**Background**

Truck plants build wiring sub-assemblies at a row of stations, and want them moved between stations without a conveyor or a forklift. They need an assembly line carrier: a driverless vehicle (AGV) that runs under a work trolley, lifts it and carries it on. Vehicle and trolley are sold as a set from a catalogue, 200 sets a year. The maker is a sheet-metal and machining job shop. No single tool may cost over €8,000, and two fitters do the assembly.

**Goals**

- Carry 1,000 kg including the trolley, its centre up to 75 mm off the middle and 650 mm above the floor.
- Travel at 1 m/s loaded, over 2 mm floor joints.
- Hold the trolley's wheels at least 5 mm off the floor, and pick up a trolley parked 10 mm out of place.
- Change direction in a lane 1,350 mm wide.
- Run 8 hours per charge, moving a quarter of the time.
- The trolley holds a 60 kg wiring sub-assembly upright from four eyes 1,000 to 1,250 mm above the floor, and 30 kg of loose parts. It takes 300 kg standing on its own wheels.
- One person with hand tools can free a dead vehicle from under its load.

**Constraints**

- 48 V supply. The plants' chargers have two sprung contacts, 50 N each, 52 mm apart and 148.5 mm above the floor.
- Position is read from the plants' floor codes; trolleys carry a code underneath.
- Indoor halls, 5 to 40 °C, with people about; ISO 3691-4 applies.
- At least 15 mm of ground clearance on a level floor.
- Vehicle and trolley together: 250 kg.
- Parts and labour: €15,000 a set.

The designer's answer:

The lane width settles the layout first. A trolley big enough for the work is about 1,080 × 1,040 mm, and its corners sweep a circle of 1,500 mm. If vehicle and trolley turn as one, they don't fit a 1,350 mm lane. So the trolley must keep its heading while the vehicle spins beneath it. Four omnidirectional wheels would also do this, but they need four drives, and their small rollers would have to climb the 2 mm joints under full load. I take two driven wheels on the centre line and a turntable above them. The body is 1,000 × 700 mm, and over its contact strips it spins in a circle of 1,080 mm.

**Grip, empty and full**

I estimate the vehicle at 180 kg, so 1,180 kg moves, or 11.6 kN. The wheels' spring brakes give 4 N m × 20 / 0.1 m = 800 N each. To use that 1.6 kN at a friction of 0.6, the drive wheels must bear 2.7 kN. Springs pressing them down that hard would lift the empty vehicle, which weighs only 1.8 kN, off its castors.

Rockers share the load in proportion instead. Each is a 20 mm steel plate with a drive wheel 170 mm behind its pivot and a castor 180 mm ahead. Two more castors sit on the chassis, 354 mm behind the middle. The drive wheels then bear 35% of a centred load: 4.0 kN, and 2.4 kN of grip. With the load 75 mm to the rear they keep 28%, and 2.0 kN of grip. Two degrees of swing give the wheels about 6 mm each way.

In a brake stop on an even floor a pivot sees up to 6 kN, on a line about 20 mm out from the web. That is 120 N m on a 25 mm pin, or about 78 MPa. The pin is 42CrMo4. The most loaded castor then carries roughly 370 kg against its rated 500.

Each wheel has a 750 W servo and a 20:1 hub gearbox: 2.4 N m × 20 × 0.92 = 44 N m, so 880 N for the pair. Rolling drag at 2% takes 230 N, which leaves 0.55 m/s². At 3,000 rpm a 200 mm wheel runs at 1.57 m/s. The hub's bearings take 8 kN and see about 3.

**Sixty millimetres of lift**

Two pointed cones on the deck find the trolley. Their 4 mm tips enter 31 mm holes, so they catch it up to 13 mm aside. They stand 36 mm above the deck's pads. Add 12 mm to raise the trolley's castors and 12 mm to pass under a parked trolley, and the stroke is 60 mm.

A scissor with 300 mm arms, folded to 40 mm, would need a pull of 10.1 kN × 7.4 = 75 kN to start. One central ball screw of 10 mm lead needs far less. A 400 W servo through 7:1 and a 96/21 gear pair gives 1.27 × 32 × 0.8 = 32.5 N m, or 20 kN, against 10.1 kN of load and up to 3 kN of guide friction. Its 1.5 N m brake holds against 0.5 N m.

The screw is hollow, so a mast with two code cameras stands inside it, one looking at the floor and one at the trolley.

The nut should only push. The table rests on it through a ring with crossed ridges, and four 40 mm rods in bushed columns take the moment. In a spring-brake stop of 1.55 m/s² that is (9.81 kN × 0.075 m + 1.55 kN × 0.515 m) / 4 = 384 N m each. Over bushes 52 mm apart and 40 × 25 mm in area, it makes 7.4 MPa, and the sideways force adds 0.2.

**Turning under the trolley**

An even 1,000 kg load over the trolley's plan has 187 kg m². At 0.6 rad/s² it asks 112 N m, and I allow 120 with friction. A second 400 W servo drives a 114-tooth ring through 174:1 overall, and its driver is limited to 160 N m steadily and 300 N m at peak. At that peak the gearbox sees 300 × 21/114 = 55 N m against its 70.

This drive rides on the table, so nothing electrical turns with the deck and no slip ring is needed. Its two cables hang in U loops that follow the stroke. Both gear pairs use the same pinion.

The deck carries four rubber pads out to 168 mm radius. Tipping the trolley takes (166 − 75) / 330 = 0.28 g, and the spring brakes give 0.16 g under a full load. They slow a light one harder: at a friction of 0.6 the wheels' 35% passes on 0.21 g, and more as weight shifts forward. How near that comes to 0.28 g has still to be worked out, and weaker brakes fitted if it gets there.

**What the shop can make**

At 200 sets a year, with little tool money, most pieces are laser-cut, turned or milled. The chassis is welded from plate. The lift's 20 mm base is milled after welding, so heat can't spoil the seats of bearing and columns. Table and deck are aluminium for the sake of mass: the deck weighs 4.7 kg, where steel would weigh 13.5.

The end shells are 3 mm aluminium, cut flat and rolled. The top cover is ABS formed over one tool, since an injection mould a metre long would break the tool limit. Pods and the charging block are printed in nylon. The drive wheels' treads are moulded onto turned iron cores.

Motors, gearboxes, ball screw, bearings, castors, battery, drivers, scanners and controllers are bought.

The trolley's main frame is welded from 40 mm square steel tube. An upright fixture of 4 mm sheet and a pedestal are bolted on; both are aluminium, but for the fixture's steel lugs. The trolley weighs about 68 kg, and its own 150 kg castors carry (300 + 68) / 4 = 92 kg each on an even floor. If one loses contact, two across a diagonal carry up to 184 kg each until the frame twists to meet the floor.

**Wiring, guarding and rescue**

The battery feeds four servo drivers through isolator, fuses and contactor. Toward the nose, the 24 V supply runs along one side and the safety controller's cables along the other. A 24 V supply ahead of the contactor keeps encoders and sensors alive in a stop.

Each end has a laser scanner and a contact strip, and there are three stop buttons. The flanks aren't scanned, but contact strips run along them too. These part at the seams, and a short lead with a plug joins each to the front strip, so that the side panels still come off. Among people the trolley keeps its heading, and the vehicle spins under it at no more than 0.1 m/s at the strips.

For rescue, a 6 mm key goes into the lift motor's shaft behind the left panel, seen from the front. At 3.2 turns per millimetre the trolley stands after 38 turns, and the cones are out after 154. Buttons in the tail release the brakes of lift and wheels.

**Order of work**

Weld and machine the chassis, then hang the rockers. Fit columns, bearing, screw and lift drive, then lower the table with its turn drive. Turntable and deck follow, and the camera mast comes from below. Drive units and wheels slide in from the sides, and are changed the same way. Then come electrics, shells, side panels and cover. The cover lifts off past the deck, with 3 mm all round.

**Against the brief**

- Payload: met on paper on an even floor, missed on a twisted one with the load 75 mm to the rear. One rear castor then lightens, and the other can bear about 520 kg, over its rated 500, and more in a stop. Castors for 2 × 370 = 740 kg don't fit between battery and lamps. The two must instead hang on a beam that rocks about its middle, which keeps each to 370 kg; the vehicle then stands on three points, and must be tested for tipping. The beam's section, its pivot and its room behind the battery have still to be worked out.
- 1 m/s: met, with 1.57 available.
- 2 mm joints: to be tested. From rest, a centred load needs about 1.5 kN of the 2.4 kN grip, and the motors' short peak torque. At the full rearward offset both are about 2 kN, with no margin, so the rear castors need larger wheels.
- Wheels off the floor: to be tested. It is 12 mm level and about 7 mm at the table's full tilt, and the pads' squeeze takes some of that. If under 5 mm is left, the pads must be harder.
- Parking error: met, 13 mm.
- Lane: met. The trolley measures 1,216 mm with its castors swung outward. Those castors pass the vehicle's corners by only about 30 mm.
- 8 hours: to be tested. 1,440 Wh allows 180 W on average. Driving takes 230 N × 1 m/s / 4 = 58 W before losses; the electrics' draw must still be added up.
- Eyes: met, at 1,112 and 1,130 mm raised, and 12 lower when parked. The 60 kg load is met on paper. Even if the brakes' whole 1.6 kN gripped with only 338 kg moving, a long lug would bend the fixture's aluminium sheet with 15 kg × 4.9 m/s² × 0.215 m = 16 N m, or 85 MPa over the lug's 70 mm; the sheet yields at about 160. The 30 kg is missed: the parts tray holds 2.5 litres, or 20 kg of solid steel, and must grow.
- 300 kg standing: met. For an uneven floor the trade shares the mass among three of the four castors: (300 + 68) / 3 = 123 kg on 150. The 184 kg across a diagonal lasts only until the frame twists.
- Rescue: to be tested for the push needed, and for one person's reach: the lift brake's button is held in at the tail while the key turns about 0.7 m away. With a flat battery the key slips the lift's 1.5 N m brake, and then takes out the six screws of each drive wheel. The wheels turn on their hubs' 110 mm spigots, kept there by the refitted side panels, and at a friction of 0.2 they drag 180 × 9.81 × 0.35 × 0.2 × 55 / 100 = 68 N. That push must be tried too; a 48 V pack on the charge pads would open the brakes instead.
- 48 V and charger contacts: met by layout, with pads 52 mm apart and 148.5 mm up. Even empty, the braked wheels' grip of 180 × 9.81 × 0.35 × 0.6 = 371 N holds against the contacts' 100 N.
- Code reading: to be tested. Both cameras have their windows, and the trolley's code is on the underside of a plate over the docking plate's eye. That is 88 mm from the upper camera's lens with the trolley parked and 100 mm with it raised, when the deck's eye leaves about 70 mm of the plate in view. The floor is 56 mm from the lower lens, so the cameras are bought with a focus from 50 to 110 mm.
- Clearance: met, 20 mm.
- 5 to 40 °C: to be tested. The enclosed code cameras may reach 75 °C at the case, and are bought for that.
- ISO 3691-4: to be assessed. The unscanned flanks are the weak spot, and the trolley's ends, which stand beyond the strips, rely on the scanners. The flanks have only their contact strips. From 0.3 m/s, with the wheels braking at 0.8 m/s², a corner would run on 0.3² / (2 × 0.8 × 540 / 295) = 31 mm, and its strip is 12 mm thick. So the spin keeps to 0.1 m/s, which leaves 3 mm and the reaction time, and a test must show that it stops before it crushes a foot against a castor.
- 250 kg: to be tested by weighing vehicle and trolley. I estimate 180 + 68 = 248 kg. The trolley's bolted-on fixture and pedestal are aluminium for this: by the volume of their plates they would weigh about 52 kg in steel, and the set 282, where they now weigh 18. The rear castors' beam and larger wheels and the larger tray must come out of the 2 kg that are left, or the need is missed.
- €15,000: not costed. Shared pinions, rockers common to both sides and rolled shells serve it.
- €8,000 a tool, two fitters: not shown. The cover's tool and the treads' mould must be priced, and the assembly timed for 200 sets a year.

Not yet in the model that follows:

- Holding up the vehicle's release: the rear castors' beam and larger wheels.
- Holding up the trolley's: a larger parts tray.

design.py (build123d, millimetres) builds the pieces and their assembly, and ends with product, the parts list, where each made piece names the folder of its shop programs. Part 1 of 5:

FILE: design.py
"""Under-ride carrier AGV with a lifting turntable, and the assembly trolley that it carries.

The nose points to -y. The origin is on the floor between the drive wheels; the lift is drawn fully up.
"""

from functools import cache
from math import acos, atan2, cos, degrees, hypot, pi, radians, sin, sqrt, tan

from build123d import *


# ---- Body in plan: a shallow arc at each end, a flat facet at each corner
LENGTH, WIDTH = 1000, 700
NOSE_R, NOSE_ANGLE, NOSE_FLAT = 1000, 13, 4
CORNER_R, FACET_ANGLE = 60, 48

# ---- White shells
SHELL_T, SHELL_Z, SHELL_TOP, EAR_TOP, PANEL_TOP = 3, 24, 200, 212, 202
EAR_RAMP = (-22, 22)  # along the facet, where the rim climbs to the ear
SEAM_Y, SEAM_GAP = 215, 1
SHELL_SCREW_Y, SHELL_SCREW_Z = 13, (60, 160)  # from the seam
TAB_ANGLE, TAB_SIZE, TAB_SCREW_Z = 8, (30, 34, 6), 50
SLOT_Z, SLOT_H, SLOT_END_ANGLE = 77, 46, 37
SLOT_WALL_START, SLOT_LAND = (44, -427), 4
WINDOW_ANGLE, WINDOW_Z = 3.6, (133, 164)
SONAR_ANGLE, SONAR_Z, SERVICE_Z = 11, 146, 56
STRIP_Z, STRIP_H, STRIP_T, STRIP_END_Y = 20, 15, 12, SEAM_Y + SEAM_GAP / 2
STRIP_LEAD = (-5, 32)  # angle and height of the lead's hole
FLANK_LINK = [(0, -178), (14.5, -178), (14.5, -250), (0, -250)]  # depth and y of the lead from a flank's strip to the front one, round the shell post
REAR_POD, REAR_DISPLAY, REAR_SOUNDER = (8.6, 160), (-6.5, 162), (-10.5, 162)  # angle, height

# ---- Panel devices: head diameter and height, thread, depth behind the panel's face
SONAR, SERVICE, STOP, BUTTON = (22, 2, 18, 32), (38, 3, 16, 12), (20, 5, 16, 28), (18, 2, 16, 26)
ISOLATOR, DISPLAY, SOUNDER = (56, 8, 40, 52), (56, 4, 48, 30), (36, 5, 28, 30)
STOP_HEAD, STOP_TRAVEL, BUTTON_TRAVEL, PANEL_NUT_H, PANEL_PLAY = (30, 14, 27), 4, 2.5, 4, 0.5

# ---- Corner pods and lamps
POD_Z, POD_R, POD_CORNER, POD_RECESS, POD_WALL, POD_FLOOR, POD_PLAY = 112, 51, 16, 12, 2, 4, 0.6
POD_FLANGE, POD_SCREWS = (108, 132, 4), (84, 116)
POD_STOP, POD_BUTTONS = (2, 0), [(37, 4), (37, -33)]
LAMP_R, LAMP_GAP_ANGLE, LENS_W, LENS_T = 42, 65, 12, 10
LED_ANGLES, LAMP_SCREW_ANGLES, LAMP_BOSS, LAMP_BOARD_W = (80, 120, 160, 200, 240, 280), (140, 220), 5, 14

# ---- Tail pod: its recess guards the isolator and the brake releases
TAIL_POD, TAIL_RECESS, TAIL_ANGLE, TAIL_EARS, TAIL_SCREW_ANGLE, TAIL_SCREW_Z = (120, 62), 24, 3.5, (148, 44, 13), 3.9, 15
TAIL_ISOLATOR, TAIL_STOP, TAIL_BUTTONS = (-28, 0), (20, 0), [(47, 18), (47, -18)]
TAIL_BOSS, TAIL_WELL = (34, 8), 28  # on this boss the stop's head stands 11 proud for a palm, just behind the contact strip's face

# ---- Top cover
COVER_Z, COVER_UNDER, COVER_T, COVER_HOLE = 194, 235, 4.4, 346
COVER_INSET, COVER_CROWN = SHELL_T + 1.5, (52, 34)  # the crown's run and rise
COVER_SCREW_X, COVER_SCREW_HOLE = 288, 6.5  # wide holes let the cover grow with heat
FRONT_REST_H, REAR_REST_H, REAR_REST_X = 100, 55, 120  # posts that take a hand's weight on the cover
COVER_SEAL = (6, 2)  # foam tape round the rim, squeezed by a quarter

# ---- Chassis weldment
FLOOR_Z, FLOOR_T, FLOOR_INSET = 22, 6, SHELL_T + 1
FLOOR_TOP = FLOOR_Z + FLOOR_T
WEB_T, WEB_X, WEB_TOP, MOTOR_WINDOW = 8, 226, 176, (100, 108)
CROSS_T, FRONT_WEB_Y, MID_WEB_Y, CROSS_TOP, CROSS_EAR = 6, -205, 168, 168, (165, 230)
GROMMET_D, TRUNK_HOLE, CAMERA_HOLE = 40, (196, 202), (100, 105)
BAY_X, BAY_WINDOW, REAR_WINDOW, EDGE_THREAD = 152, (120, 80), (240, 70), 12
POST_W, POST_T, POST_R, POST_REACH, POST_TOP, LIFTING_EYE_X = 44, 8, 12, 68, 185, 316  # the posts stand clear of the pivots' axis, for drill and reamer
WHEEL_WELL, CASTOR_WELL, WEB_FRONT, WEB_CORNER, WEB_THROAT_R, WELD_GAP = 172, 140, -270, 30, 10, 0.2
GUARD_T, WHEEL_GUARD_Y, CASTOR_GUARD, CASTOR_GUARD_GAP = 2, 106, (130, 72), 1
TIE_HOLE, TIE_HOLES = 6.5, [(y + 15 * k, z) for y, z in ((74, 166), (119, 150)) for k in (0, 1)]

# ---- Suspension: two rockers, each with a drive wheel and a front castor, and two rear castors on the chassis
PIVOT_Y, PIVOT_Z, SWING = -170, 95, 2
PIN_D, PIN_PLAY, PIN_FLANGE, PIN_SCREWS, PIN_FLOAT = 25, 0.04, (60, 10), (22, 38), 0.3  # the float is set by the choice of shim
BUSH_OD, BUSH_FLANGE, BUSH_WALL, BUSH_L, SHIM_T, BUSH_GRIP = 28, 35, 1.5, 16.5, 1, 0.06
ARM_T, SLEEVE_D, SLEEVE_L, KEEPER, PIN_THREAD = 20, 40, 50, (40, 4), 18  # the sleeve sets the bushes apart, either side of the load's line
ARM_GAP = SHIM_T + BUSH_WALL
PIN_L = WEB_T + ARM_GAP + SLEEVE_L + BUSH_WALL + PIN_FLOAT
STOP_PIN_D, BUFFER_D, BUFFER_BORE, BUFFER_L, BUFFER_AT = 25, 33, 24, 20, (-75, 22)  # the place counts from the pivot
BUFFER_HOLE = round(BUFFER_D + 2 * hypot(*BUFFER_AT) * sin(radians(SWING)), 1)
ROCKER_X, ROCKER_R = WEB_X + WEB_T + ARM_GAP, 74
FRONT_CASTOR, REAR_CASTOR = (210, -350), (WEB_X + WEB_T / 2, 354)
CASTOR_D, CASTOR_W, CASTOR_H, CASTOR_TRAIL, CASTOR_PLATE, CASTOR_HOLES = 75, 25, 100, 22, (80, 70, 5), (60, 50)
SEAT, SEAT_GUSSET = (90, 80, 10), (60, 28, 8)
SEAT_TOP = CASTOR_H + SEAT[2]
REAR_WEB_Y, REAR_GUARD_Y = REAR_CASTOR[1] - WEB_T / 2, REAR_CASTOR[1] - CASTOR_WELL / 2 - CASTOR_GUARD_GAP
ROCKER_OUTLINE = [(0, 162), (-270, 158), (-368, 140), (-368, SEAT_TOP), (-295, SEAT_TOP), (-235, 54), (0, 54)]
ROCKER_WINDOW = ((-110, 106), 44)

# ---- Drive units
WHEEL_D, WHEEL_W, TRACK, CORE_D, CORE_RECESS, CORE_WEB = 200, 50, 590, 185, 169, 20
DRUM_D, DRUM_FLANGE, DRUM_Z, DRUM_END, DRUM_PCD, WHEEL_SCREWS = 110, (150, 12), 31, 78, 132, 6
HUB_SPIGOT, HUB_FLANGE, HUB_STUB, HUB_PCD, HUB_SCREWS, HUB_RATIO = 114, (148, 10), (84, 70), 132, 6, 20
HUB_SEAT = HUB_SPIGOT + 0.1  # the motor passes through it
AXLE_Z = WHEEL_D / 2
WHEEL_START = TRACK / 2 - WHEEL_W / 2 - ROCKER_X
CORE_STEP = DRUM_Z + DRUM_FLANGE[1] - WHEEL_START
# Servo frames of 750 W and 400 W: square, pilot, bolt circle, screw, shaft, shaft length, stator, brake, encoder
BIG_SERVO = (80, 70, 90, 5, 19, 35, 84, 30, 20)
SMALL_SERVO = (60, 50, 70, 4, 14, 30, 78, 28, 20)
SERVO_FLANGE, SERVO_PLUG, SERVO_PLUG_AT = 8, (18, 10, 26), (12, -40)
COLLAR_WALL, COLLAR_SCREW_Z, COLLAR_SEAT = 8, 25, 2  # the slit collar on a gearbox's input
CRANK_SOCKET, CRANK_HOLES = (6, 10), (12, 20)  # hexagon in the small servo's rear shaft end; the key's way through side web and rocker

# ---- Lift and turn; heights with the lift down
STROKE, OVERRUN, LEAD, MODULE, BACKLASH, GEAR_FACE = 60, 2, 10, 2, 0.1, 20  # a sensor ends the stroke, a hard stop the overrun
PINION_TEETH, SCREW_TEETH, RING_TEETH, LIFT_RATIO, TURN_RATIO = 21, 96, 114, 7, 32
PINION_HUB, PINION_FACE, PINION_BORE, KEY, KEYWAY = (28, 11), 22, 16, (5, 25), 2.3
PINION_SINK, END_WASHER, END_THREAD = (24, 5), (22, 2), 12.5  # an end screw and its washer draw each pinion against the shaft's shoulder
PINION_SEAT = PINION_HUB[1] + PINION_FACE - PINION_SINK[1]
LIFT_PINION_Y, TURN_PINION_Y = -MODULE * (SCREW_TEETH + PINION_TEETH) / 2, MODULE * (RING_TEETH + PINION_TEETH) / 2
# Crossed roller bearings: bore, outside, width, roller circle, holes, inner and outer bolt circle, screw, counterbore depth
MAIN_BEARING = (80, 165, 22, 124, 10, 97, 148, 5, 5.4)
SLEW_BEARING = (90, 210, 25, 147.5, 12, 112, 187, 8, 8.6)
BASE_T, BASE_RISE, BASE_SEAT, BASE_RELIEF, BASE_EYE, BASE_RECESS, BASE_GROOVE = 20, 12, 2, (136, 3), 76, (106, 8), (306, 112, 16, 10)
BASE_OUTLINE = [(100, FRONT_WEB_Y), (164, -104), (164, 104), (100, MID_WEB_Y)]
BASE_DRAINS, BASE_DRAIN_D = (240, 256), 9  # they drain the lift's bay, and take the screws of the milling fixture
SPOT_FACE, SPOT_MARGIN = 1, 2  # under columns and pillars; faced after welding, with the bearing's seat
DOWEL_D, DOWEL_SEAT = 8, 7.97  # the seat is reamed under size, and keeps its dowel
BASE_TOP, BASE_SEAT_D = FLOOR_TOP + BASE_RISE, MAIN_BEARING[1] + 0.15
BASE_Z, COLUMN_Z = BASE_TOP - BASE_T, BASE_TOP - SPOT_FACE
GEAR_Z = BASE_TOP - BASE_SEAT + MAIN_BEARING[2]
GEAR_HUB, GEAR_PILOT, GEAR_BORE, GEAR_DISH = (112, 2), 3, 60, (174, 8)
FOOT_Z = GEAR_Z + GEAR_HUB[1] + GEAR_FACE - GEAR_DISH[1]
SCREW_D, SCREW_BORE, SCREW_TOP, SCREW_COLLAR = 80, 50, 232, (84, 5)  # the collar is the lift's upper stop
SCREW_FOOT, FOOT_PCD = (172, 10), 160  # the foot's screws stand outside the nut, which never leaves its screw
# The nut only pushes: the table rests on it through a ring with crossed ridges, which tilts both ways and slides, and four shoulder screws
# with play keep it from turning. So the guides take the load's moment, 400 N m each in a brake stop, at 8 MPa on their bushes.
NUT_D, NUT_L, NUT_FLANGE, NUT_NECK, NUT_PCD, NUT_ANGLE, NUT_WAY = 108, 57, (150, 14), 90, 130, 30, 10
TILT_RING, TILT_RIDGE = (148, 92, 22), (8, 1)
SHOULDER_SCREW, SHOULDER_HEAD, SHOULDER_THREAD, SHOULDER_NECK = (8, 30), (13, 5.5), (6, 11), (4.58, 2.6)  # ISO 7379
WAVE_WASHER, WAVE_GAP, WAVE_SEAT = (16, 8.4, 0.5), 0.9, 17  # DIN 137; the gap lets the table tilt by 7 mrad
GUIDES = [(a * 117, b * 73) for b in (-1, 1) for a in (1, -1)]
COLUMN_D, COLUMN_FLANGE, COLUMN_PCD, COLUMN_BOLTS, COLUMN_SPIGOT, COLUMN_SEAT, COLUMN_WELL, COLUMN_VENT = 56, (84, 12), 70, 6, (50, 3), 9, 45, (4, 30)
GUIDE_BUSH_D, GUIDE_BUSH_L, GUIDE_BUSH_SINK, GUIDE_PLAY = 44, 25, 1, 0.1  # the play takes up the lean of the columns under load
ROD_D, ROD_L, ROD_BORE, ROD_PCD, ROD_BOLTS, ROD_THREAD, ROD_WASHER_T = 40, 144, (25, 105), 24, 4, 16, 4
ROD_SET, ROD_SINK = 0.3, 1  # play and depth of the rods' seats: the rods find their bushes, and are then tightened
TABLE_Z, TABLE_T, TABLE_RELIEF = 177, 20, (137, 216, 1)
TABLE_OUTLINE = [(146, -102), (146, 102), (50, 166)]
CENTRING_FLANGE, CENTRING_RISE, CENTRING_BORE = (96, 4), 6, 86  # the ring that centres the slewing bearing on the table
COLUMN_H = TABLE_Z - OVERRUN - COLUMN_Z
COLUMN_STEP = TABLE_Z + ROD_SINK - ROD_L + STROKE + OVERRUN - COLUMN_Z
NUT_Z = TABLE_Z - TILT_RING[2]
NUT_STEP = SCREW_TOP - SCREW_COLLAR[1] - STROKE - OVERRUN - NUT_Z
WAVE_Z = NUT_Z + SHOULDER_SCREW[1] - WAVE_GAP
RING_Z = TABLE_Z + TABLE_T + SLEW_BEARING[2]
RING_T, RING_CROWN, RING_BORE = 12.5, 2, 158
RING_DROP = GEAR_FACE + RING_CROWN - RING_T
ANGLE_BOX, ANGLE_PILOT, ANGLE_PCD, LIFT_BARREL, TURN_BARREL = 60, 40, 52, 6, 55
JOURNAL_D, SHAFT_L, LIFT_SHOULDER, TURN_SHOULDER = 20, PINION_SEAT - 1, 6, 3.5
TURN_PLATE_T, TURN_PLATE_OUTLINE, TURN_PLATE_HOLES, TURN_PLATE_Y = 6, [(54, 107), (54, 155), (22, 164)], (88, 32), 131
DOWEL_SLOT = 10  # one dowel places the turn plate; the other clocks it in a slot, which takes up the scatter of their distance
MOTOR_PLATE_Z, MOTOR_PLATE_T, LIFT_SKEW = 92, 8, 10  # the lift's drive is swung about its pinion, past a guide column
MOTOR_PLATE_OUTLINE = [(-54, -56), (54, -56), (64, 14), (32, 31), (-32, 31)]
PLATE_PILLARS, PILLAR_D = [(-40, -43), (40, -43), (50, 3)], 20  # from the pinion
PILLAR_SEAT, PILLAR_SPIGOT = (14, 3), (13.95, 2.5)  # the spigots fix the centres of the lift's gears
SENSOR_D, SENSOR_L, SENSOR_GAP, SENSOR_SET, HOME = 8, 60, 0.7, 4, (76, 111)
SENSOR_Z = [TABLE_Z + TABLE_T - TURN_BARREL - ANGLE_BOX + travel for travel in (0, STROKE)]  # they read the lower edge of the turn gearbox
BRACKET_X, BRACKET_T, BRACKET_W, BRACKET_FOOT, BRACKET_TOP, BRACKET_HOLES = 57, 3, 36, 34, 158, (25, 22)
MAST_D, MAST_BORE, MAST_FLANGE, MAST_PCD, MAST_TOP, MAST_SEAT = 44, 38, (104, 4), 92, 228, 18.5
MAST_PILOT, MAST_THROAT, MAST_FUNNEL, MAST_NOTCH = (BASE_EYE - 0.3, 10), 66, 28, 40  # through the funnel the lower camera sees 127 of floor
MAST_DOWEL_D, MAST_DOWEL_SEAT = 4, 3.98
EYE, EYE_LENS, EYE_Z, EYE_SCREWS = (26, 36), (20, 18), (92, 194), 20
MAST_Z, MAST_TURN = BASE_Z + BASE_RECESS[1], BASE_GROOVE[0] - 180

# ---- Skirt and deck
SKIRT_D, SKIRT_H, SKIRT_T, SKIRT_R = 338, 62, 1.5, 4
HOME_MARK, HOME_RELIEF = 12, (14, 4)  # the deck is drilled back behind the skirt's mark, out of the home sensor's reach
DECK_D, DECK_T, DECK_CHAMFER = 340, 20, 1  # it overhangs nothing, and sinks into the cover's opening
DECK_Z = RING_Z + RING_T + SKIRT_T
DECK_SCREW_ANGLES, DECK_DOWEL_ANGLES, DECK_SINK = (15, 75, 105, 165, 195, 255, 285, 345), (45, 225), 12.5
DECK_EYE, DECK_WINDOW = 60, (70, 3)
PAD_R, PAD_ANGLE, PAD_T = (125, 168), 74, 4
CONE_D, CONE_H, CONE_TAPER, CONE_SINK, CONE_Y, CONE_THREAD = 30, 44, (4, 24), 4, 135, 18  # the points find a trolley that stands 13 aside
DECK_TOP = DECK_Z + DECK_T + PAD_T + STROKE

# ---- Electrics: size, and place of each unit
BATTERY, BATTERY_Y, BATTERY_SCREWS, BATTERY_PLUG_Z = (296, 140, 185), 250, (2 * BAY_X + WEB_T, 90), 198
DRIVER, DRIVERS = (72, 44, 110), [(262, 230), (-262, 230), (196, 230), (-196, 230)]  # right, left, turn, lift
CONVERTER, CONVERTER_AT = (72, 56, 36), (290, 140)
FUSES, FUSES_AT = (56, 50, 44), (-108, 398)
CONTACTOR, CONTACTOR_AT = (64, 44, 58), (-310, 215)
CHOPPER, CHOPPER_AT = (64, 44, 58), (310, 215)
JUNCTION, JUNCTION_AT = (68, 30, 40), (110, 388)
DIODE, DIODE_AT = (24, 24, 14), (120, 418)
COMPUTER, COMPUTER_AT = (170, 110, 50), (0, -285)
SAFETY, SAFETY_AT = (96, 84, 40), (-68, -275)
RADIO, RADIO_AT = (80, 44, 26), (-60, -364)
UNIT_FOOT, UNIT_EAR, UNIT_SCREW, PLUG, MOTOR_PLUG = 3, 14, 8, (10, 10, 8), (14, 26, 8)
TRAY_Z, TRAY_T, TRAY_SIZE, TRAY_Y, TRAY_LEGS = 128, 5, (280, 180), -305, (250, 160)
BOARD, BOARD_AT, BOARD_HOLES, BOARD_RISE, BOARD_T = (120, 80), (68, -285), (110, 70), 8, 1.6
CHARGE_DEPTH, CHARGE_PAD, CHARGE_PAD_X = 22, (40, 24, 5), 26
PAD_FLOAT = 0.3  # the sleeve is so much longer than the block is thick, so that no plastic is clamped
PAD_SLEEVE, SLEEVE_FLANGE = (10, CHARGE_DEPTH - CHARGE_PAD[2] / 2 + PAD_FLOAT), (16, 3)
RING_LUG = (10, 1, 7, 18)  # ring, its thickness, barrel, reach
# Plugs on top of each unit
DRIVER_PLUGS = {"motor": (-29, 0), "encoder": (-15, 13), "switches": (-15, -13), "bus in": (-1, 13), "logic": (-1, 0), "bus out": (-1, -13),
                "in+": (13, 8), "out+": (13, -8), "in-": (28, 8), "out-": (28, -8)}
CONVERTER_PLUGS = {"in": (24, 14), "logic": (0, 14), "out": (24, -14)}
FUSE_PLUGS = {"in+": (-10, -2), "in-": (8, -2), "out+": (-20, -17), "out-": (-6, -17), "charge+": (22, 2), "charge-": (22, 16), "control": (20, -17)}
CONTACTOR_PLUGS = {"in+": (11, 12), "in-": (-3, 12), "out+": (-3, -10), "out-": (11, -10), "coil and mirror contact": (25, 1)}
CHOPPER_PLUGS = {"in+": (-3, 10), "in-": (11, 10)}
JUNCTION_PLUGS = {name: (-26 + 13 * (k // 2), 7 - 14 * (k % 2)) for k, name in enumerate((
    "strip", "scanner", "stop", "battery", "display", "contactor", "left lamp", "trunk", "sounder", "right lamp"))}
COMPUTER_PLUGS = {"supply": (72, -42), "scanner": (20, -42), "depth": (-20, -42), "radio": (-60, -42), "floor eye": (72, 30), "deck eye": (56, 30), "service": (46, -42), "bus": (-72, 0)}
SAFETY_PLUGS = {"trunk": (-36, 26), "bus": (-18, 26), "supply": (36, 26), "computer": (-36, 0), "left stop": (-36, -30), "scanner": (0, -30), "strip": (18, -30), "right stop": (36, -30)}
DIODE_PLUGS = {"anode": (6, 0), "cathode": (-6, 0)}
RADIO_PLUGS = {"link": (-28, -10)}
BOARD_PLUGS = {"supply": (36, 32), "safety": (-36, 32), "computer": (53, -12), "left lamp": (-42, -33), "left sonar": (-29, -33), "left buttons": (-13, -33),
               "right buttons": (13, -33), "right sonar": (29, -33), "right lamp": (42, -33)}

# ---- Sensors in the nose
SCANNER, SCANNER_HEAD, SCANNER_Y = (84, 84, 45), (80, 47), -428
DEPTH_CAMERA, DEPTH_FACE_Y, DEPTH_SCREWS, DEPTH_FOOT = (124, 26, 29), -497, (70, -481), 5

# ---- Trolley
TUBE, BED_TUBE, REST_TUBE, TUBE_WALL = 40, 30, 60, 2
FRAME_W, FRAME_L, LEG_Y, INNER_RAIL_X = 1080, 1040, 390, 150
DOCK, DOCK_EYE = (2 * INNER_RAIL_X - TUBE, 340, 10), 160
CODE_PLATE = (180, 2)  # diameter and thickness
FRAME_Z = DECK_TOP
LEG_X, HANG = (FRAME_W - TUBE) / 2, 12
ROLLER_D, ROLLER_W, ROLLER_H, ROLLER_TRAIL, ROLLER_PLATE, ROLLER_HOLES, ROLLER_TURN = 100, 32, 128, 38, (100, 85, 3), (80, 60), -60
ROLLER_HUB, ROLLER_AXLE, ROLLER_SHEET, ROLLER_RACE, ROLLER_RACE_H = 44, 10, 2.5, 64, 10
FOOT_PLATE, GUSSET = (104, 88, 6), (45, 58, 5)
LEG_Z = HANG + ROLLER_H + FOOT_PLATE[2]
BED_X, BEARER_Y = 440, (-430, -110, 200)
INNER_RAIL_L, CROSS_RAIL_L, BEARER_L = FRAME_L - 2 * TUBE, LEG_X - INNER_RAIL_X - TUBE, 2 * BED_X - BED_TUBE
BED_TOP = FRAME_Z + TUBE + BED_TUBE
STOOL_X, STOOL_H, CAP_T, REST_L, SIDE_REST_Y = 220, 82, 8, 205, (172, 22)
DISC_D, DISC_T, DISC_RISE, DISC_BOLT_X, BOSS_D = 440, 6, 12, 115, 20
DISC_Y, DISC_TOP = (BEARER_Y[0] + BEARER_Y[1]) / 2, BED_TOP + DISC_RISE + DISC_T
PEDESTAL_Y, PEDESTAL_POSTS, PEDESTAL_H, PEDESTAL_TOP = -332, (176, 110), 118, (370, 180, 6)
PAN_BOX, PAN_BOX_T, CRADLE_X, CRADLE_H = (360, 112, 68), 2, (-155, 35), 74
CLAMPS, CLAMP_SCREWS, CLAMP_FOOT, CLAMP_PAD_T = [(BED_X, 10), (-25, -385)], 44, (26, 58), 6
PLUG_HEAD, PLUG_SHANK = 3, 10  # of the tubes' end plugs

# ---- Upright fixture
SHEET_T, FIXTURE_Z = 4, BED_TOP + STOOL_H + CAP_T
FIXTURE_X, FIXTURE_Y, PAN_FRONT_Y = (-322, 340), (-70, 240), -135
FRONT_RIM = [(340, 962), (147, 982), (140, 1030), (64, 1034), (-173, 1072), (-173, 1100), (-250, 1100), (-250, 1130), (-348, 1130), (-348, 1100), (-322, 1100)]
REAR_RIM = [(290, 845), (326, 845), (326, 871), (290, 871), (290, 965), (276, 992), (236, 992), (216, 960), (200, 1000), (-322, 1040)]
FRONT_HOLES = [(-61, 807), (-112, 739), (-2, 737), (98, 735), (228, 726), (196, 693), (-117, 885), (-181, 692)]
FRONT_HOLE_D, REAR_EYE_D = 12, 18
FRONT_STUDS, REAR_EYE, CHEEK_TOP = [(-117, 1000), (50, 994)], (256, 968), 1030
LUG_W, LUG_T, LUG_BOLTS, LUG_END, LUG_EYE = 70, 8, 38, 25, (30, 20, 35)
SHORT_LUG, LONG_LUG = (970, 195), (897, 250)  # height of the bolts, and from there to the top
FRONT_LUG_X, REAR_LUG_X = (-248, 107), (-280, 160)
HOUSING_X, HOUSING_Z, HOUSING_DEPTH, HOUSING_STUDS = (35, 450), (492, 660), 26, [(307, 638), (307, 579), (395, 512)]
ARM_X, ARM_Z, ARM_L = HOUSING_X[1] - 20, 622, 355
HARNESS_PLUG, HARNESS_AT = (52, 30, 21), [(205, 822, 55), (226, 915, -50), (222, 695, 0), (199, 976, -30), (316, 858, 90)]  # x, z, slant

# ---- Cut edges that a hand meets are broken before coating: milled by this much on large pieces, tumbled on small ones
EDGE_BREAK = 0.3  # those that no set-up reaches are brushed when the welds are dressed

# ---- Fasteners, by thread size
CLEAR = {3: 3.4, 4: 4.5, 5: 5.5, 6: 6.6, 8: 9, 10: 11}
PITCH = {3: 0.5, 4: 0.7, 5: 0.8, 6: 1, 8: 1.25, 10: 1.5}
CAP_HEAD = {3: 5.5, 4: 7, 5: 8.5, 6: 10, 8: 13, 10: 16}
COUNTERBORE, SINK, COUNTERSINK = {5: 9.5, 6: 11, 8: 14}, {5: 5.5, 6: 6.5, 8: 9}, 2.24  # an ISO 10642 head is 2.24 d across
ALLEN = {3: 2.5, 4: 3, 5: 4, 6: 5, 8: 6, 10: 8}
SPANNER, BOLT_HEAD, NUT_HEIGHT = {3: 5.5, 4: 7, 5: 8, 8: 13, 10: 16}, {8: 5.3, 10: 6.4}, {5: 4.7, 8: 6.8, 10: 8.4}
TAPPING_PILOT, LEAD_IN, PILOT_PLAY, LOCK_COLLAR = 2.3, 0.5, 0.03, (2.4, 12.2, 10.4)
THIN_NUT_H = 4  # ISO 4035 M8
DRILL_POINT = 118
LIFTING_EYE = (36, 20, 20, 6, 13)  # DIN 580 M8: the ring's outside and inside, the collar's diameter and height, the thread's length

UP, DOWN = (Align.CENTER, Align.CENTER, Align.MIN), (Align.CENTER, Align.CENTER, Align.MAX)
SIDES = (1, -1)


# ================================================================ places and outlines

def polar(radius, angle, centre=(0, 0)):
    return centre[0] + radius * cos(radians(angle)), centre[1] + radius * sin(radians(angle))


def ring(circle, count, start=0, centre=(0, 0)):
    """Evenly spaced points on a bolt circle."""
    return [polar(circle / 2, start + 360 * k / count, centre) for k in range(count)]


def grid(size, centre=(0, 0)):
    """The four corners of a hole pattern."""
    return [(centre[0] + a * size[0] / 2, centre[1] + b * size[1] / 2) for b in (-1, 1) for a in (-1, 1)]


def mirrored(half):
    return half + [(-x, y) for x, y in reversed(half)]


def facing(origin, z_dir, x_dir):
    return Location(Plane(origin, x_dir=x_dir, z_dir=z_dir))


def on_side(side, x, y=0, z=0):
    """A place whose z points out of the right (1) or left (-1) side, with y up."""
    return facing((side * x, y, z), (side, 0, 0), (0, side, 0))


NOSE_CENTRE = (0, NOSE_R - LENGTH / 2)
FIRST_CENTRE = polar(NOSE_FLAT, NOSE_ANGLE, polar(NOSE_R - CORNER_R, NOSE_ANGLE - 90, NOSE_CENTRE))
FACET_L = (WIDTH / 2 - CORNER_R - FIRST_CENTRE[0]) / cos(radians(FACET_ANGLE))
SECOND_CENTRE = polar(FACET_L, FACET_ANGLE, FIRST_CENTRE)
FACET_MIDDLE = polar(FACET_L / 2, FACET_ANGLE, polar(CORNER_R, FACET_ANGLE - 90, FIRST_CENTRE))
SLOT_WALL_END = polar(CORNER_R - SHELL_T - 0.5, SLOT_END_ANGLE - 90, FIRST_CENTRE)
SLOT_WALL_L = round(hypot(SLOT_WALL_END[0] - SLOT_WALL_START[0], SLOT_WALL_END[1] - SLOT_WALL_START[1]))
SLOT_WALL_ANGLE = degrees(atan2(SLOT_WALL_END[1] - SLOT_WALL_START[1], SLOT_WALL_END[0] - SLOT_WALL_START[0]))
FRONT, REAR, FLIP = Rot(0, 0, 0), Rot(0, 0, 180), Rot(180, 0, 0)


def on_nose(angle, z):
    """A place on the outer face of the nose arc; z points outward and y up."""
    return facing((*polar(NOSE_R, angle - 90, NOSE_CENTRE), z), (*polar(1, angle - 90), 0), (*polar(1, angle), 0))


def on_facet(side, z=POD_Z):
    """The middle of a front corner facet; z points outward and x toward the vehicle's side."""
    out, along = polar(1, FACET_ANGLE - 90), polar(1, FACET_ANGLE)
    return facing((side * FACET_MIDDLE[0], FACET_MIDDLE[1], z), (side * out[0], out[1], 0), (side * along[0], along[1], 0))


def behind_nose(half_width):
    """How far behind the outer face a flat part of that half width seats in the curved shell."""
    return NOSE_R - sqrt((NOSE_R - SHELL_T) ** 2 - half_width ** 2)


@cache
def body_plan(inset):
    """The body's outline in plan, set in from the outer face of the shells."""
    nose, corner = NOSE_R - inset, CORNER_R - inset
    first = [polar(corner, a - 90, FIRST_CENTRE) for a in (NOSE_ANGLE, (NOSE_ANGLE + FACET_ANGLE) / 2, FACET_ANGLE)]
    second = [polar(corner, a - 90, SECOND_CENTRE) for a in (FACET_ANGLE, (FACET_ANGLE + 90) / 2, 90)]
    tip, shoulder = polar(nose, -90, NOSE_CENTRE), polar(nose, NOSE_ANGLE - 90, NOSE_CENTRE)
    with BuildSketch() as plan:
        with BuildLine():
            for end in SIDES:
                ThreePointArc((-shoulder[0], end * shoulder[1]), (0, end * tip[1]), (shoulder[0], end * shoulder[1]))
            for side in SIDES:
                Line((side * second[2][0], second[2][1]), (side * second[2][0], -second[2][1]))
                for end in SIDES:
                    a, b, c, d, e, f, g = [(side * x, end * y) for x, y in (shoulder, *first, *second)]
                    Line(a, b)
                    ThreePointArc(b, c, d)
                    Line(d, e)
                    ThreePointArc(e, f, g)
        make_face()
    face = plan.face()
    return face if face.normal_at().Z > 0 else -face


def pod_face(grow=0):
    """The D-shaped face of a corner pod."""
    with BuildSketch() as face:
        Circle(POD_R + grow)
        Rectangle(POD_R + grow, 2 * (POD_R + grow), align=(Align.MIN, Align.CENTER))
        fillet(face.vertices().group_by(Axis.X)[-1], POD_CORNER + grow)
    return face.sketch


def base_outline(grow=0):
    """The lift base in plan; it reaches from one cross web to the other."""
    with BuildSketch() as outline:
        Polygon(*mirrored(BASE_OUTLINE), align=None)
        fillet(outline.vertices(), 15)
        if grow:
            offset(amount=grow)
    return outline.sketch


def gear_outline(teeth):
    """Involute spur teeth of 20 degrees, one of them centred on +x."""
    pitch, angle = MODULE * teeth / 2, radians(20)
    base, tip, root = pitch * cos(angle), pitch + MODULE, pitch - 1.25 * MODULE
    foot = max(base, root)

    def half_tooth(radius):
        roll = acos(min(base / radius, 1))
        return degrees((pi * MODULE / 2 - BACKLASH) / (2 * pitch) + tan(angle) - angle - tan(roll) + roll)

    with BuildSketch() as outline:
        with BuildLine():
            edges = []
            for k in range(teeth):
                middle = 360 * k / teeth
                for way in SIDES:
                    flank = [polar(r, middle + way * half_tooth(r)) for r in (foot, pitch, tip)]
                    edges.append(Edge.make_three_point_arc(*flank))
                    if foot > root:
                        edges.append(Edge.make_line(flank[0], polar(root, middle + way * half_tooth(foot))))
                edges.append(Edge.make_line(polar(tip, middle - half_tooth(tip)), polar(tip, middle + half_tooth(tip))))
                edges.append(Edge.make_line(polar(root, middle + half_tooth(foot)), polar(root, middle + 360 / teeth - half_tooth(foot))))
            add(edges)
        make_face()
    return outline.sketch


def bent_section(corners, thickness, radius):
    """A bent sheet's section: corners run along its outer face, and the metal lies to their left."""
    with BuildSketch() as section:
        with BuildLine():
            inner = []
            for k, (x, y) in enumerate(corners):
                ways = [(Vector(corners[j + 1]) - Vector(corners[j])).normalized() for j in (k - 1, k) if 0 <= j < len(corners) - 1]
                inner.append((x - thickness * sum(w.Y for w in ways), y + thickness * sum(w.X for w in ways)))
            FilletPolyline(*corners, radius=radius + thickness)
            FilletPolyline(*inner, radius=radius)
            Line(corners[0], inner[0])
            Line(corners[-1], inner[-1])
        make_face()
    return section.sketch


def lamp_arc(width):
    """The C of a corner lamp, with round ends."""
    with BuildSketch() as arc:
        Circle(LAMP_R + width / 2)
        Circle(LAMP_R - width / 2, mode=Mode.SUBTRACT)
        Polygon((0, 0), polar(4 * LAMP_R, -LAMP_GAP_ANGLE), polar(4 * LAMP_R, LAMP_GAP_ANGLE), align=None, mode=Mode.SUBTRACT)
        with Locations(polar(LAMP_R, LAMP_GAP_ANGLE), polar(LAMP_R, -LAMP_GAP_ANGLE)):
            Circle(width / 2)
    return arc.sketch


def crank_hole(x):
    """Where the lift motor's axis passes, that far to the left: y and z."""
    return LIFT_PINION_Y - x * tan(radians(LIFT_SKEW)), MOTOR_PLATE_Z + MOTOR_PLATE_T + LIFT_BARREL + ANGLE_BOX / 2


def unit_screws(size, at=(0, 0), turn=0):
    """The two screws in the ears of a boxed unit."""
    return [polar(side * (size[0] / 2 + UNIT_SCREW), turn, at) for side in SIDES]


HUB_HOLES = ring(HUB_PCD, HUB_SCREWS, 30)
GROMMETS = [*[(side * TRUNK_HOLE[0], TRUNK_HOLE[1]) for side in SIDES], CAMERA_HOLE]
FLOOR_UNITS = [*[(DRIVER, at, 90) for at in DRIVERS], (CONVERTER, CONVERTER_AT, 0), (FUSES, FUSES_AT, 0), (CONTACTOR, CONTACTOR_AT, 90),
               (JUNCTION, JUNCTION_AT, 0), (COMPUTER, COMPUTER_AT, 0), (DIODE, DIODE_AT, 0), (CHOPPER, CHOPPER_AT, 90),
               (SCANNER, (0, SCANNER_Y), 0), (SCANNER, (0, -SCANNER_Y), 180)]
FLOOR_UNIT_SCREWS = [point for unit in FLOOR_UNITS for point in unit_screws(*unit)]
TRAY_UNIT_SCREWS = unit_screws(SAFETY, SAFETY_AT) + unit_screws(RADIO, RADIO_AT)
CASTORS = [(side * x, y) for x, y in (FRONT_CASTOR, REAR_CASTOR) for side in SIDES]
COVER_SCREWS, LIFTING_EYES = grid((2 * COVER_SCREW_X, 2 * SEAM_Y)), grid((2 * LIFTING_EYE_X, 2 * SEAM_Y))
MAST_SCREWS, MAST_DOWEL = ring(MAST_PCD, 3, MAST_TURN), polar(MAST_PCD / 2, MAST_TURN + 60)
COLUMN_SCREWS = [point for guide in GUIDES for point in ring(COLUMN_PCD, COLUMN_BOLTS, 0, guide)]
ROD_HOLES = ring(ROD_PCD, ROD_BOLTS, 45)
ROD_SCREWS = [point for guide in GUIDES for point in ring(ROD_PCD, ROD_BOLTS, 45, guide)]
PILLARS = [polar(y, LIFT_SKEW + 90, polar(x, LIFT_SKEW, (0, LIFT_PINION_Y))) for x, y in PLATE_PILLARS]
BRACKET_SCREWS = [(-BRACKET_X - BRACKET_HOLES[0], TURN_PINION_Y + side * BRACKET_HOLES[1] / 2) for side in SIDES]
MAIN_INNER_SCREWS, MAIN_OUTER_SCREWS = ring(MAIN_BEARING[5], MAIN_BEARING[4]), ring(MAIN_BEARING[6], MAIN_BEARING[4])
SLEW_INNER_SCREWS, SLEW_OUTER_SCREWS = ring(SLEW_BEARING[5], SLEW_BEARING[4], 15), ring(SLEW_BEARING[6], SLEW_BEARING[4])
TURN_PLATE_SCREWS, TURN_PLATE_DOWELS = grid(TURN_PLATE_HOLES, (0, TURN_PLATE_Y)), [(side * TURN_PLATE_HOLES[0] / 2, TURN_PLATE_Y) for side in SIDES]
NUT_HOLES, FOOT_SCREWS = grid(polar(NUT_PCD, NUT_ANGLE)), ring(FOOT_PCD, MAIN_BEARING[4], 18)
DECK_SCREWS = [polar(SLEW_BEARING[6] / 2, a) for a in DECK_SCREW_ANGLES]
DECK_DOWELS = [polar(SLEW_BEARING[6] / 2, a) for a in DECK_DOWEL_ANGLES]
CONES = [(0, CONE_Y), (0, -CONE_Y)]
LEGS = grid((2 * LEG_X, 2 * LEG_Y))
STOOLS = [(side * STOOL_X, y) for y in BEARER_Y[1:] for side in SIDES]
DISC_BOLTS = grid((2 * DISC_BOLT_X, BEARER_Y[1] - BEARER_Y[0]), (0, DISC_Y))


def lug_bolts(places):
    """Bolt holes of a short and a long lug in a fixture plate."""
    return [(x + side * LUG_BOLTS / 2, lug[0]) for x, lug in zip(places, (SHORT_LUG, LONG_LUG)) for side in SIDES]


# ================================================================ chassis

def make_floor_plate():
    with BuildPart() as plate:
        with BuildSketch():
            add(body_plan(FLOOR_INSET))
            with Locations(*[(side * (WEB_X + WEB_T + 1 + WHEEL_WELL / 2), 0) for side in SIDES]):  # open to the side, so that a wheel slides out
                RectangleRounded(WHEEL_WELL, WHEEL_WELL, 6, mode=Mode.SUBTRACT)
            with Locations(*CASTORS):
                Circle(CASTOR_WELL / 2, mode=Mode.SUBTRACT)
            add(base_outline(WELD_GAP), mode=Mode.SUBTRACT)
            for points, size in ((FLOOR_UNIT_SCREWS, 4), (grid(TRAY_LEGS, (0, TRAY_Y)), 5)):
                with Locations(*points):
                    Circle(size / 2, mode=Mode.SUBTRACT)
        extrude(amount=FLOOR_T)
    return plate.part


def make_side_web():
    """It runs in one piece from the rocker's pivot, past both cross webs, onto the rear castor's seat."""
    pivot, throat, end = (PIVOT_Y, PIVOT_Z), REAR_GUARD_Y - GUARD_T, REAR_CASTOR[1] + SEAT[1] / 2
    with BuildPart() as web:
        with BuildSketch() as outline:
            Polygon((WEB_FRONT, FLOOR_TOP), (throat, FLOOR_TOP), (throat, SEAT_TOP), (end, SEAT_TOP), (end, WEB_TOP - WEB_CORNER), (end - WEB_CORNER, WEB_TOP),
                    (WEB_FRONT + WEB_CORNER, WEB_TOP), (WEB_FRONT, WEB_TOP - WEB_CORNER), align=None)
            fillet(outline.vertices().sort_by_distance((throat, SEAT_TOP, 0))[0], WEB_THROAT_R)
            with Locations((0, AXLE_Z)):
                RectangleRounded(*MOTOR_WINDOW, 8, mode=Mode.SUBTRACT)
            for points, size in (([pivot], PIN_D), (grid(PIN_SCREWS, pivot), 6), ([(PIVOT_Y + BUFFER_AT[0], PIVOT_Z + BUFFER_AT[1])], STOP_PIN_D + WELD_GAP),
                                 ([crank_hole(WEB_X + WEB_T / 2)], CRANK_HOLES[0]), (TIE_HOLES, TIE_HOLE)):  # the ties hold the fixed ends of the moving cables
                with Locations(*points):
                    Circle(size / 2, mode=Mode.SUBTRACT)
        extrude(amount=WEB_T)
    return web.part


def make_cross_web():
    ear_x, ear_top = CROSS_EAR
    with BuildPart() as web:
        with BuildSketch() as outline:
            Polygon(*mirrored([(WEB_X, FLOOR_TOP), (WEB_X, ear_top), (ear_x, ear_top), (ear_x - 25, CROSS_TOP)]), align=None)
            fillet(outline.vertices().filter_by_position(Axis.Y, CROSS_TOP, ear_top), 8)
            with Locations(*GROMMETS):
                Circle(GROMMET_D / 2, mode=Mode.SUBTRACT)
        extrude(amount=CROSS_T)
    return web.part


def make_battery_wall():
    with BuildPart() as wall:
        with BuildSketch():
            with Locations((MID_WEB_Y + CROSS_T, FLOOR_TOP)):
                Rectangle(REAR_WEB_Y - MID_WEB_Y - CROSS_T, WEB_TOP - FLOOR_TOP, align=Align.MIN)
            with Locations(((MID_WEB_Y + CROSS_T + REAR_WEB_Y) / 2, AXLE_Z)):
                RectangleRounded(*BAY_WINDOW, 15, mode=Mode.SUBTRACT)
        extrude(amount=WEB_T)
        with Locations(*[facing((BATTERY_Y + side * BATTERY_SCREWS[1] / 2, WEB_TOP, WEB_T / 2), (0, 1, 0), (1, 0, 0)) for side in SIDES]):
            Cylinder(2, EDGE_THREAD, align=DOWN, mode=Mode.SUBTRACT)
    return wall.part


def make_rear_web():
    """It reaches over the rear castors' seats to both side webs."""
    foot = BAY_X + WEB_T
    with BuildPart() as web:
        with BuildSketch() as outline:
            Polygon(*mirrored([(foot, FLOOR_TOP), (foot, SEAT_TOP), (WEB_X, SEAT_TOP), (WEB_X, WEB_TOP)]), align=None)
            fillet(outline.vertices().sort_by_distance((0, SEAT_TOP, 0))[:2], WEB_THROAT_R)
            with Locations((0, AXLE_Z)):
                RectangleRounded(*REAR_WINDOW, 15, mode=Mode.SUBTRACT)
        extrude(amount=WEB_T)
        with Locations(*[facing((side * REAR_REST_X, WEB_TOP, WEB_T / 2), (0, 1, 0), (1, 0, 0)) for side in SIDES]):
            Cylinder(2, EDGE_THREAD, align=DOWN, mode=Mode.SUBTRACT)
    return web.part


def make_shell_post():
    """Its outer face is x = 0; the top flange carries the cover's standoff and a lifting eye."""
    with BuildPart() as post:
        with BuildSketch(Plane.XZ):
            add(bent_section([(0, FLOOR_TOP), (0, POST_TOP), (-POST_REACH, POST_TOP)], POST_T, POST_R))
        extrude(amount=POST_W / 2, both=True)
        with BuildSketch(Plane.YZ):
            with Locations(*[(side * SHELL_SCREW_Y, z) for side in SIDES for z in SHELL_SCREW_Z]):
                Circle(2.5)
        extrude(amount=-POST_T, mode=Mode.SUBTRACT)
        for x, size in ((COVER_SCREW_X, 5), (LIFTING_EYE_X, 8)):
            with Locations((x - WIDTH / 2 + SHELL_T, 0, POST_TOP)):
                Hole(size / 2)
    return post.part


def make_wheel_guard():
    """It keeps what a drive wheel throws out of the electrics behind it."""
    with BuildPart() as guard:
        Box(WIDTH / 2 - FLOOR_INSET - WEB_X - WEB_T, WEB_TOP - FLOOR_TOP, GUARD_T, align=Align.MIN)
    return guard.part


def make_castor_guard():
    with BuildPart() as guard:
        Box(*CASTOR_GUARD, GUARD_T, align=(Align.CENTER, Align.MIN, Align.MIN))
    return guard.part


def make_lifting_eye():
    outside, inside, collar, rise, length = LIFTING_EYE
    with BuildPart() as eye:
        Cylinder(4, length, align=DOWN)
        chamfer(eye.edges().group_by(Axis.Z)[0], 0.75)
        Cylinder(collar / 2, 0.45 * rise, align=UP)
        with Locations((0, 0, 0.45 * rise)):
            Cone(0.49 * collar, 0.14 * (outside - inside), 0.55 * rise, align=UP)
        with Locations(Pos(0, 0, outside / 2) * Rot(90, 0, 0)):
            Torus((outside + inside) / 4, (outside - inside) / 4)
    return eye.part


def make_nose_tab():
    with BuildPart() as tab:
        with BuildSketch() as outline:
            Rectangle(*TAB_SIZE[:2], align=(Align.CENTER, Align.MIN))
            fillet(outline.vertices().group_by(Axis.Y)[-1], 5)
            with Locations((0, TAB_SCREW_Z - FLOOR_TOP)):
                Circle(2.5, mode=Mode.SUBTRACT)
        extrude(amount=TAB_SIZE[2])
    return tab.part


# ================================================================ suspension

def make_pivot_pin():
    with BuildPart() as pin:
        Cylinder(PIN_FLANGE[0] / 2, PIN_FLANGE[1], align=DOWN)
        Cylinder((PIN_D - PIN_PLAY) / 2, PIN_L, align=UP)
        chamfer(pin.edges().group_by(Axis.Z)[-1], 1)
        with Locations((0, 0, PIN_L)):
            Hole(5, PIN_THREAD)
        with Locations(Pos(0, 0, -PIN_FLANGE[1]) * FLIP):
            with Locations(*grid(PIN_SCREWS)):
                CounterBoreHole(CLEAR[6] / 2, COUNTERBORE[6] / 2, SINK[6])
    return pin.part


def make_washer(outside, bore, thickness):
    with BuildPart() as washer:
        Cylinder(outside / 2, thickness, align=UP)
        Hole(bore / 2)
    return washer.part


def make_keeper_washer():
    return make_washer(KEEPER[0], CLEAR[10], KEEPER[1])


def make_rocker():
    """One plate serves both sides; x runs along the vehicle and y up."""
    with BuildPart() as rocker:
        with BuildSketch() as outline:
            Polygon(*ROCKER_OUTLINE, align=None)
            fillet(outline.vertices().filter_by_position(Axis.X, -300, -100), 30)
            with Locations((0, AXLE_Z)):
                Circle(ROCKER_R)
            for point, size in (((0, AXLE_Z), HUB_SEAT), ((PIVOT_Y, PIVOT_Z), SLEEVE_D + WELD_GAP), ((PIVOT_Y + BUFFER_AT[0], PIVOT_Z + BUFFER_AT[1]), BUFFER_HOLE),
                                (crank_hole(ROCKER_X + ARM_T / 2), CRANK_HOLES[1]), ROCKER_WINDOW):
                with Locations(point):
                    Circle(size / 2, mode=Mode.SUBTRACT)
            with Locations(*[(x, AXLE_Z + y) for x, y in HUB_HOLES]):
                Circle(3, mode=Mode.SUBTRACT)
        extrude(amount=ARM_T)
    return rocker.part


def make_pivot_sleeve():
    """It goes through the rocker, is welded round its outer side, and is then bored for the two bushes."""
    with BuildPart() as sleeve:
        Cylinder(SLEEVE_D / 2, SLEEVE_L, align=UP)
        Hole(BUSH_OD / 2)
        chamfer(sleeve.edges().filter_by(GeomType.CIRCLE).group_by(SortBy.RADIUS)[0], LEAD_IN)
    return sleeve.part


def make_plate(size, corner, holes=(), hole=0):
    """A flat plate with round corners and one size of hole."""
    with BuildPart() as plate:
        with BuildSketch():
            RectangleRounded(*size[:2], corner)
            if holes:
                with Locations(*holes):
                    Circle(hole / 2, mode=Mode.SUBTRACT)
        extrude(amount=size[2])
    return plate.part


def make_castor_seat():
    return make_plate(SEAT, 6, grid(CASTOR_HOLES), 8)

def make_gusset(size):
    run, rise, thickness = size
    with BuildPart() as gusset:
        with BuildSketch():
            Polygon((0, 0), (run, 0), (run, 5), (5, rise), (0, rise), align=None)
        extrude(amount=thickness)
    return gusset.part


def make_seat_gusset():
    return make_gusset(SEAT_GUSSET)


def make_pivot_bush():
    with BuildPart() as bush:
        Cylinder((BUSH_OD + BUSH_GRIP) / 2, BUSH_L - BUSH_WALL, align=DOWN)
        chamfer(bush.edges().group_by(Axis.Z)[0], LEAD_IN)
        Cylinder(BUSH_FLANGE / 2, BUSH_WALL, align=UP)
        Hole(PIN_D / 2)
    return bush.part


def make_stop_pin():
    return make_disc(STOP_PIN_D, WEB_T + BUFFER_L)


def make_buffer():
    """A polyurethane sleeve; its bore is under size, and grips the stop pin."""
    return make_washer(BUFFER_D, BUFFER_BORE, BUFFER_L)


def make_castor_plate():
    """The top plate of a swivel castor with its upper race and king pin."""
    with BuildPart() as top:
        with BuildSketch():
            RectangleRounded(*CASTOR_PLATE[:2], 7)
            with Locations(*grid(CASTOR_HOLES)):
                Circle(CLEAR[8] / 2, mode=Mode.SUBTRACT)
        extrude(amount=-CASTOR_PLATE[2])
        Cylinder(23, 13, align=DOWN)
        Cylinder(8, 19.1, align=DOWN)
        with Locations((0, 0, -19.1)):
            Cylinder(11, 2, align=DOWN)
    return top.part


def make_castor_fork():
    axle = (-CASTOR_TRAIL, CASTOR_D / 2 - CASTOR_H)
    with BuildPart() as fork:
        with BuildSketch(Plane.XZ) as blade:
            Polygon((-27, -19), (axle[0] - 14, axle[1] - 14), (axle[0] + 14, axle[1] - 14), (27, -19), align=None)
            fillet(blade.vertices().group_by(Axis.Y)[0], 10)
            with Locations(axle):
                Circle(7.55, mode=Mode.SUBTRACT)
        extrude(amount=5, both=True)
        with Locations((0, 0, -13)):
            Cylinder(28, 6, align=DOWN)
            Cylinder(8.05, 6, align=DOWN, mode=Mode.SUBTRACT)
        with Locations((0, 0, -19)):
            Cylinder(11.5, 3, align=DOWN, mode=Mode.SUBTRACT)
    return fork.part


def make_castor_wheels():
    inner = 5.2
    with BuildPart() as wheels:
        with Locations(*[(0, 0, side * (inner + CASTOR_W / 2)) for side in SIDES]):
            Cylinder(CASTOR_D / 2, CASTOR_W)
        fillet(wheels.edges().filter_by(GeomType.CIRCLE), 3)
        with Locations(*[(0, 0, side * (inner + CASTOR_W)) for side in SIDES]):
            Cylinder(28, 4, mode=Mode.SUBTRACT)
        Cylinder(7.5, 2 * (5 + CASTOR_W))
    return wheels.part


# ================================================================ drive units

def servo_section(servo):
    """The motor's square section, with its corners cut away for the flange screws."""
    square, _, circle = servo[:3]
    with BuildSketch() as section:
        Rectangle(square, square)
        with Locations(*ring(circle + 12, 4, 45)):
            Circle(11, mode=Mode.SUBTRACT)
    return section.sketch


def make_servo_stator(servo):
    """Flange face on z = 0, shaft toward +z, plugs toward +y."""
    square, pilot, circle, screw, shaft, _, length = servo[:7]
    with BuildPart() as stator:
        with BuildSketch():
            RectangleRounded(square, square, 7)
            with Locations(*ring(circle, 4, 45)):
                Circle(CLEAR[screw] / 2, mode=Mode.SUBTRACT)
        extrude(amount=-SERVO_FLANGE)
        extrude(servo_section(servo), amount=-length)
        Cylinder((pilot - PILOT_PLAY) / 2, 3, align=UP)
        with Locations(*[(side * SERVO_PLUG_AT[0], (square + SERVO_PLUG[1]) / 2, SERVO_PLUG_AT[1]) for side in SIDES]):
            Box(*SERVO_PLUG)
        with Locations((0, 0, -length / 2)):
            Cylinder(0.28 * square, length - 24, mode=Mode.SUBTRACT)
        Hole(shaft / 2 + 0.05)
    return stator.part


def make_servo_rotor(servo, cranked=False):
    """A shaft that is cranked by hand runs on through the encoder, and ends in a hexagon socket."""
    square, _, _, _, shaft, reach, length, brake, encoder = servo
    rear = length + brake + (encoder if cranked else encoder / 2)
    with BuildPart() as rotor:
        with Locations((0, 0, reach)):
            Cylinder(shaft / 2, reach + rear, align=DOWN)
        chamfer(rotor.edges().group_by(Axis.Z)[-1], LEAD_IN)
        if cranked:
            with BuildSketch(Plane.XY.offset(-rear)):
                RegularPolygon(CRANK_SOCKET[0] / 2, 6, major_radius=False)
            extrude(amount=CRANK_SOCKET[1], mode=Mode.SUBTRACT)
        with Locations((0, 0, -length / 2)):
            Cylinder(0.28 * square - 0.5, length - 24.2)
        with Locations((0, 0, -length - brake / 2)):
            Cylinder(0.36 * square, 4)  # brake disc
        with Locations((0, 0, -length - brake - encoder / 2)):
            Cylinder(0.25 * square, 1, align=UP)  # code disc
    return rotor.part


def make_servo_brake(servo):
    square, _, _, _, shaft, _, length, brake, _ = servo
    with BuildPart() as housing:
        with BuildSketch(Plane.XY.offset(-length)):
            add(servo_section(servo))
            Circle(shaft / 2 + 1, mode=Mode.SUBTRACT)
        extrude(amount=-brake)
        with Locations((0, 0, -length - brake / 2)):
            Cylinder(0.36 * square + 1, 4.4, mode=Mode.SUBTRACT)
    return housing.part


def make_servo_encoder(servo, cranked=False):
    square, length, brake, encoder = servo[0], *servo[6:]
    with BuildPart() as cap:
        with Locations((0, 0, -length - brake)):
            Cylinder(0.36 * square, encoder, align=DOWN)
        fillet(cap.edges().group_by(Axis.Z)[0], 3)
        with Locations((0, 0, -length - brake)):
            Cylinder(0.36 * square - 3, encoder - 4, align=DOWN, mode=Mode.SUBTRACT)
            if cranked:
                Hole(servo[4] / 2 + 0.2)
    return cap.part


def make_hub_housing():
    """Fixed part of the wheel-hub gearbox. The motor face, z = 0, takes an 80 mm servo flange."""
    with BuildPart() as housing:
        Cylinder((HUB_SPIGOT - PILOT_PLAY) / 2, ARM_T, align=UP)
        chamfer(housing.edges().group_by(Axis.Z)[0], LEAD_IN)
        with Locations((0, 0, ARM_T)):
            Cylinder(HUB_FLANGE[0] / 2, HUB_FLANGE[1], align=UP)
        with Locations(*[(*point, ARM_T + HUB_FLANGE[1]) for point in HUB_HOLES]):
            CounterBoreHole(CLEAR[6] / 2, COUNTERBORE[6] / 2, SINK[6])
        Cylinder(HUB_STUB[0] / 2, HUB_STUB[1], align=UP)
        Cylinder(BIG_SERVO[1] / 2, 4, align=UP, mode=Mode.SUBTRACT)
        Cylinder(20, 40, align=UP, mode=Mode.SUBTRACT)
        Hole(6.05)
        with Locations(collar_screw(BIG_SERVO)):
            Cylinder(3, HUB_FLANGE[0], align=UP, mode=Mode.SUBTRACT)  # way for the key
        with Locations(*ring(BIG_SERVO[2], 4, 45)):
            Cylinder(BIG_SERVO[3] / 2, 12, align=UP, mode=Mode.SUBTRACT)
    return housing.part


def make_hub_drum():
    with BuildPart() as drum:
        with Locations((0, 0, DRUM_Z)):
            Cylinder((DRUM_D - PILOT_PLAY) / 2, DRUM_END - DRUM_Z, align=UP)
        chamfer(drum.edges().group_by(Axis.Z)[-1], 1)
        with Locations((0, 0, DRUM_Z)):
            Cylinder(DRUM_FLANGE[0] / 2, DRUM_FLANGE[1], align=UP)
            with Locations(*ring(DRUM_PCD, WHEEL_SCREWS)):
                Cylinder(4, DRUM_FLANGE[1], align=UP, mode=Mode.SUBTRACT)
            with Locations(*HUB_HOLES):  # ways for the housing's screws
                Cylinder(COUNTERBORE[6] / 2, DRUM_FLANGE[1], align=UP, mode=Mode.SUBTRACT)
        Cylinder(HUB_STUB[0] / 2 + 0.05, HUB_STUB[1] + 0.1, align=UP, mode=Mode.SUBTRACT)
    return drum.part


def collar_screw(servo):
    """Where the screw bears that draws an input's slit collar shut."""
    return facing(((servo[4] + COLLAR_WALL) / 2, COLLAR_SEAT, COLLAR_SCREW_Z), (0, 1, 0), (1, 0, 0))


def make_input_shaft(servo, end):
    """A gearbox's input: a slit collar for the motor shaft, and the sun or bevel pinion's shaft."""
    shaft, reach = servo[4:6]
    with BuildPart() as hub:
        with Locations((0, 0, 6)):
            Cylinder(shaft / 2 + COLLAR_WALL, reach - 3, align=UP)
            Cylinder(6, end - 6, align=UP)
        Cylinder(shaft / 2, reach, align=UP, mode=Mode.SUBTRACT)
        Box(shaft + COLLAR_WALL, 1, reach + 3, align=(Align.MIN, Align.CENTER, Align.MIN), mode=Mode.SUBTRACT)
        with Locations(collar_screw(servo)):
            Cylinder(3.75, 20, align=UP, mode=Mode.SUBTRACT)
            Cylinder(CLEAR[4] / 2, COLLAR_SEAT, align=DOWN, mode=Mode.SUBTRACT)
            Cylinder(2, 20, align=DOWN, mode=Mode.SUBTRACT)
    return hub.part


def make_wheel_core():
    with BuildPart() as core:
        Cylinder(CORE_D / 2, WHEEL_W, align=UP)
        Cylinder(CORE_RECESS / 2, CORE_STEP, align=UP, mode=Mode.SUBTRACT)
        with Locations((0, 0, WHEEL_W)):
            Hole(CORE_RECESS / 2, WHEEL_W - CORE_STEP - CORE_WEB)
            Hole(DRUM_D / 2)
        chamfer(core.edges().filter_by(GeomType.CIRCLE).group_by(SortBy.RADIUS)[0], LEAD_IN)
        with Locations(*ring(DRUM_PCD, WHEEL_SCREWS)):
            Hole(CLEAR[8] / 2)
    return core.part


def make_wheel_tread():
    """Polyurethane of 93 Shore A, moulded onto the primed core."""
    with BuildPart() as tread:
        Cylinder(WHEEL_D / 2, WHEEL_W, align=UP)
        fillet(tread.edges().filter_by(GeomType.CIRCLE), 3)
        Hole(CORE_D / 2)
    return tread.part
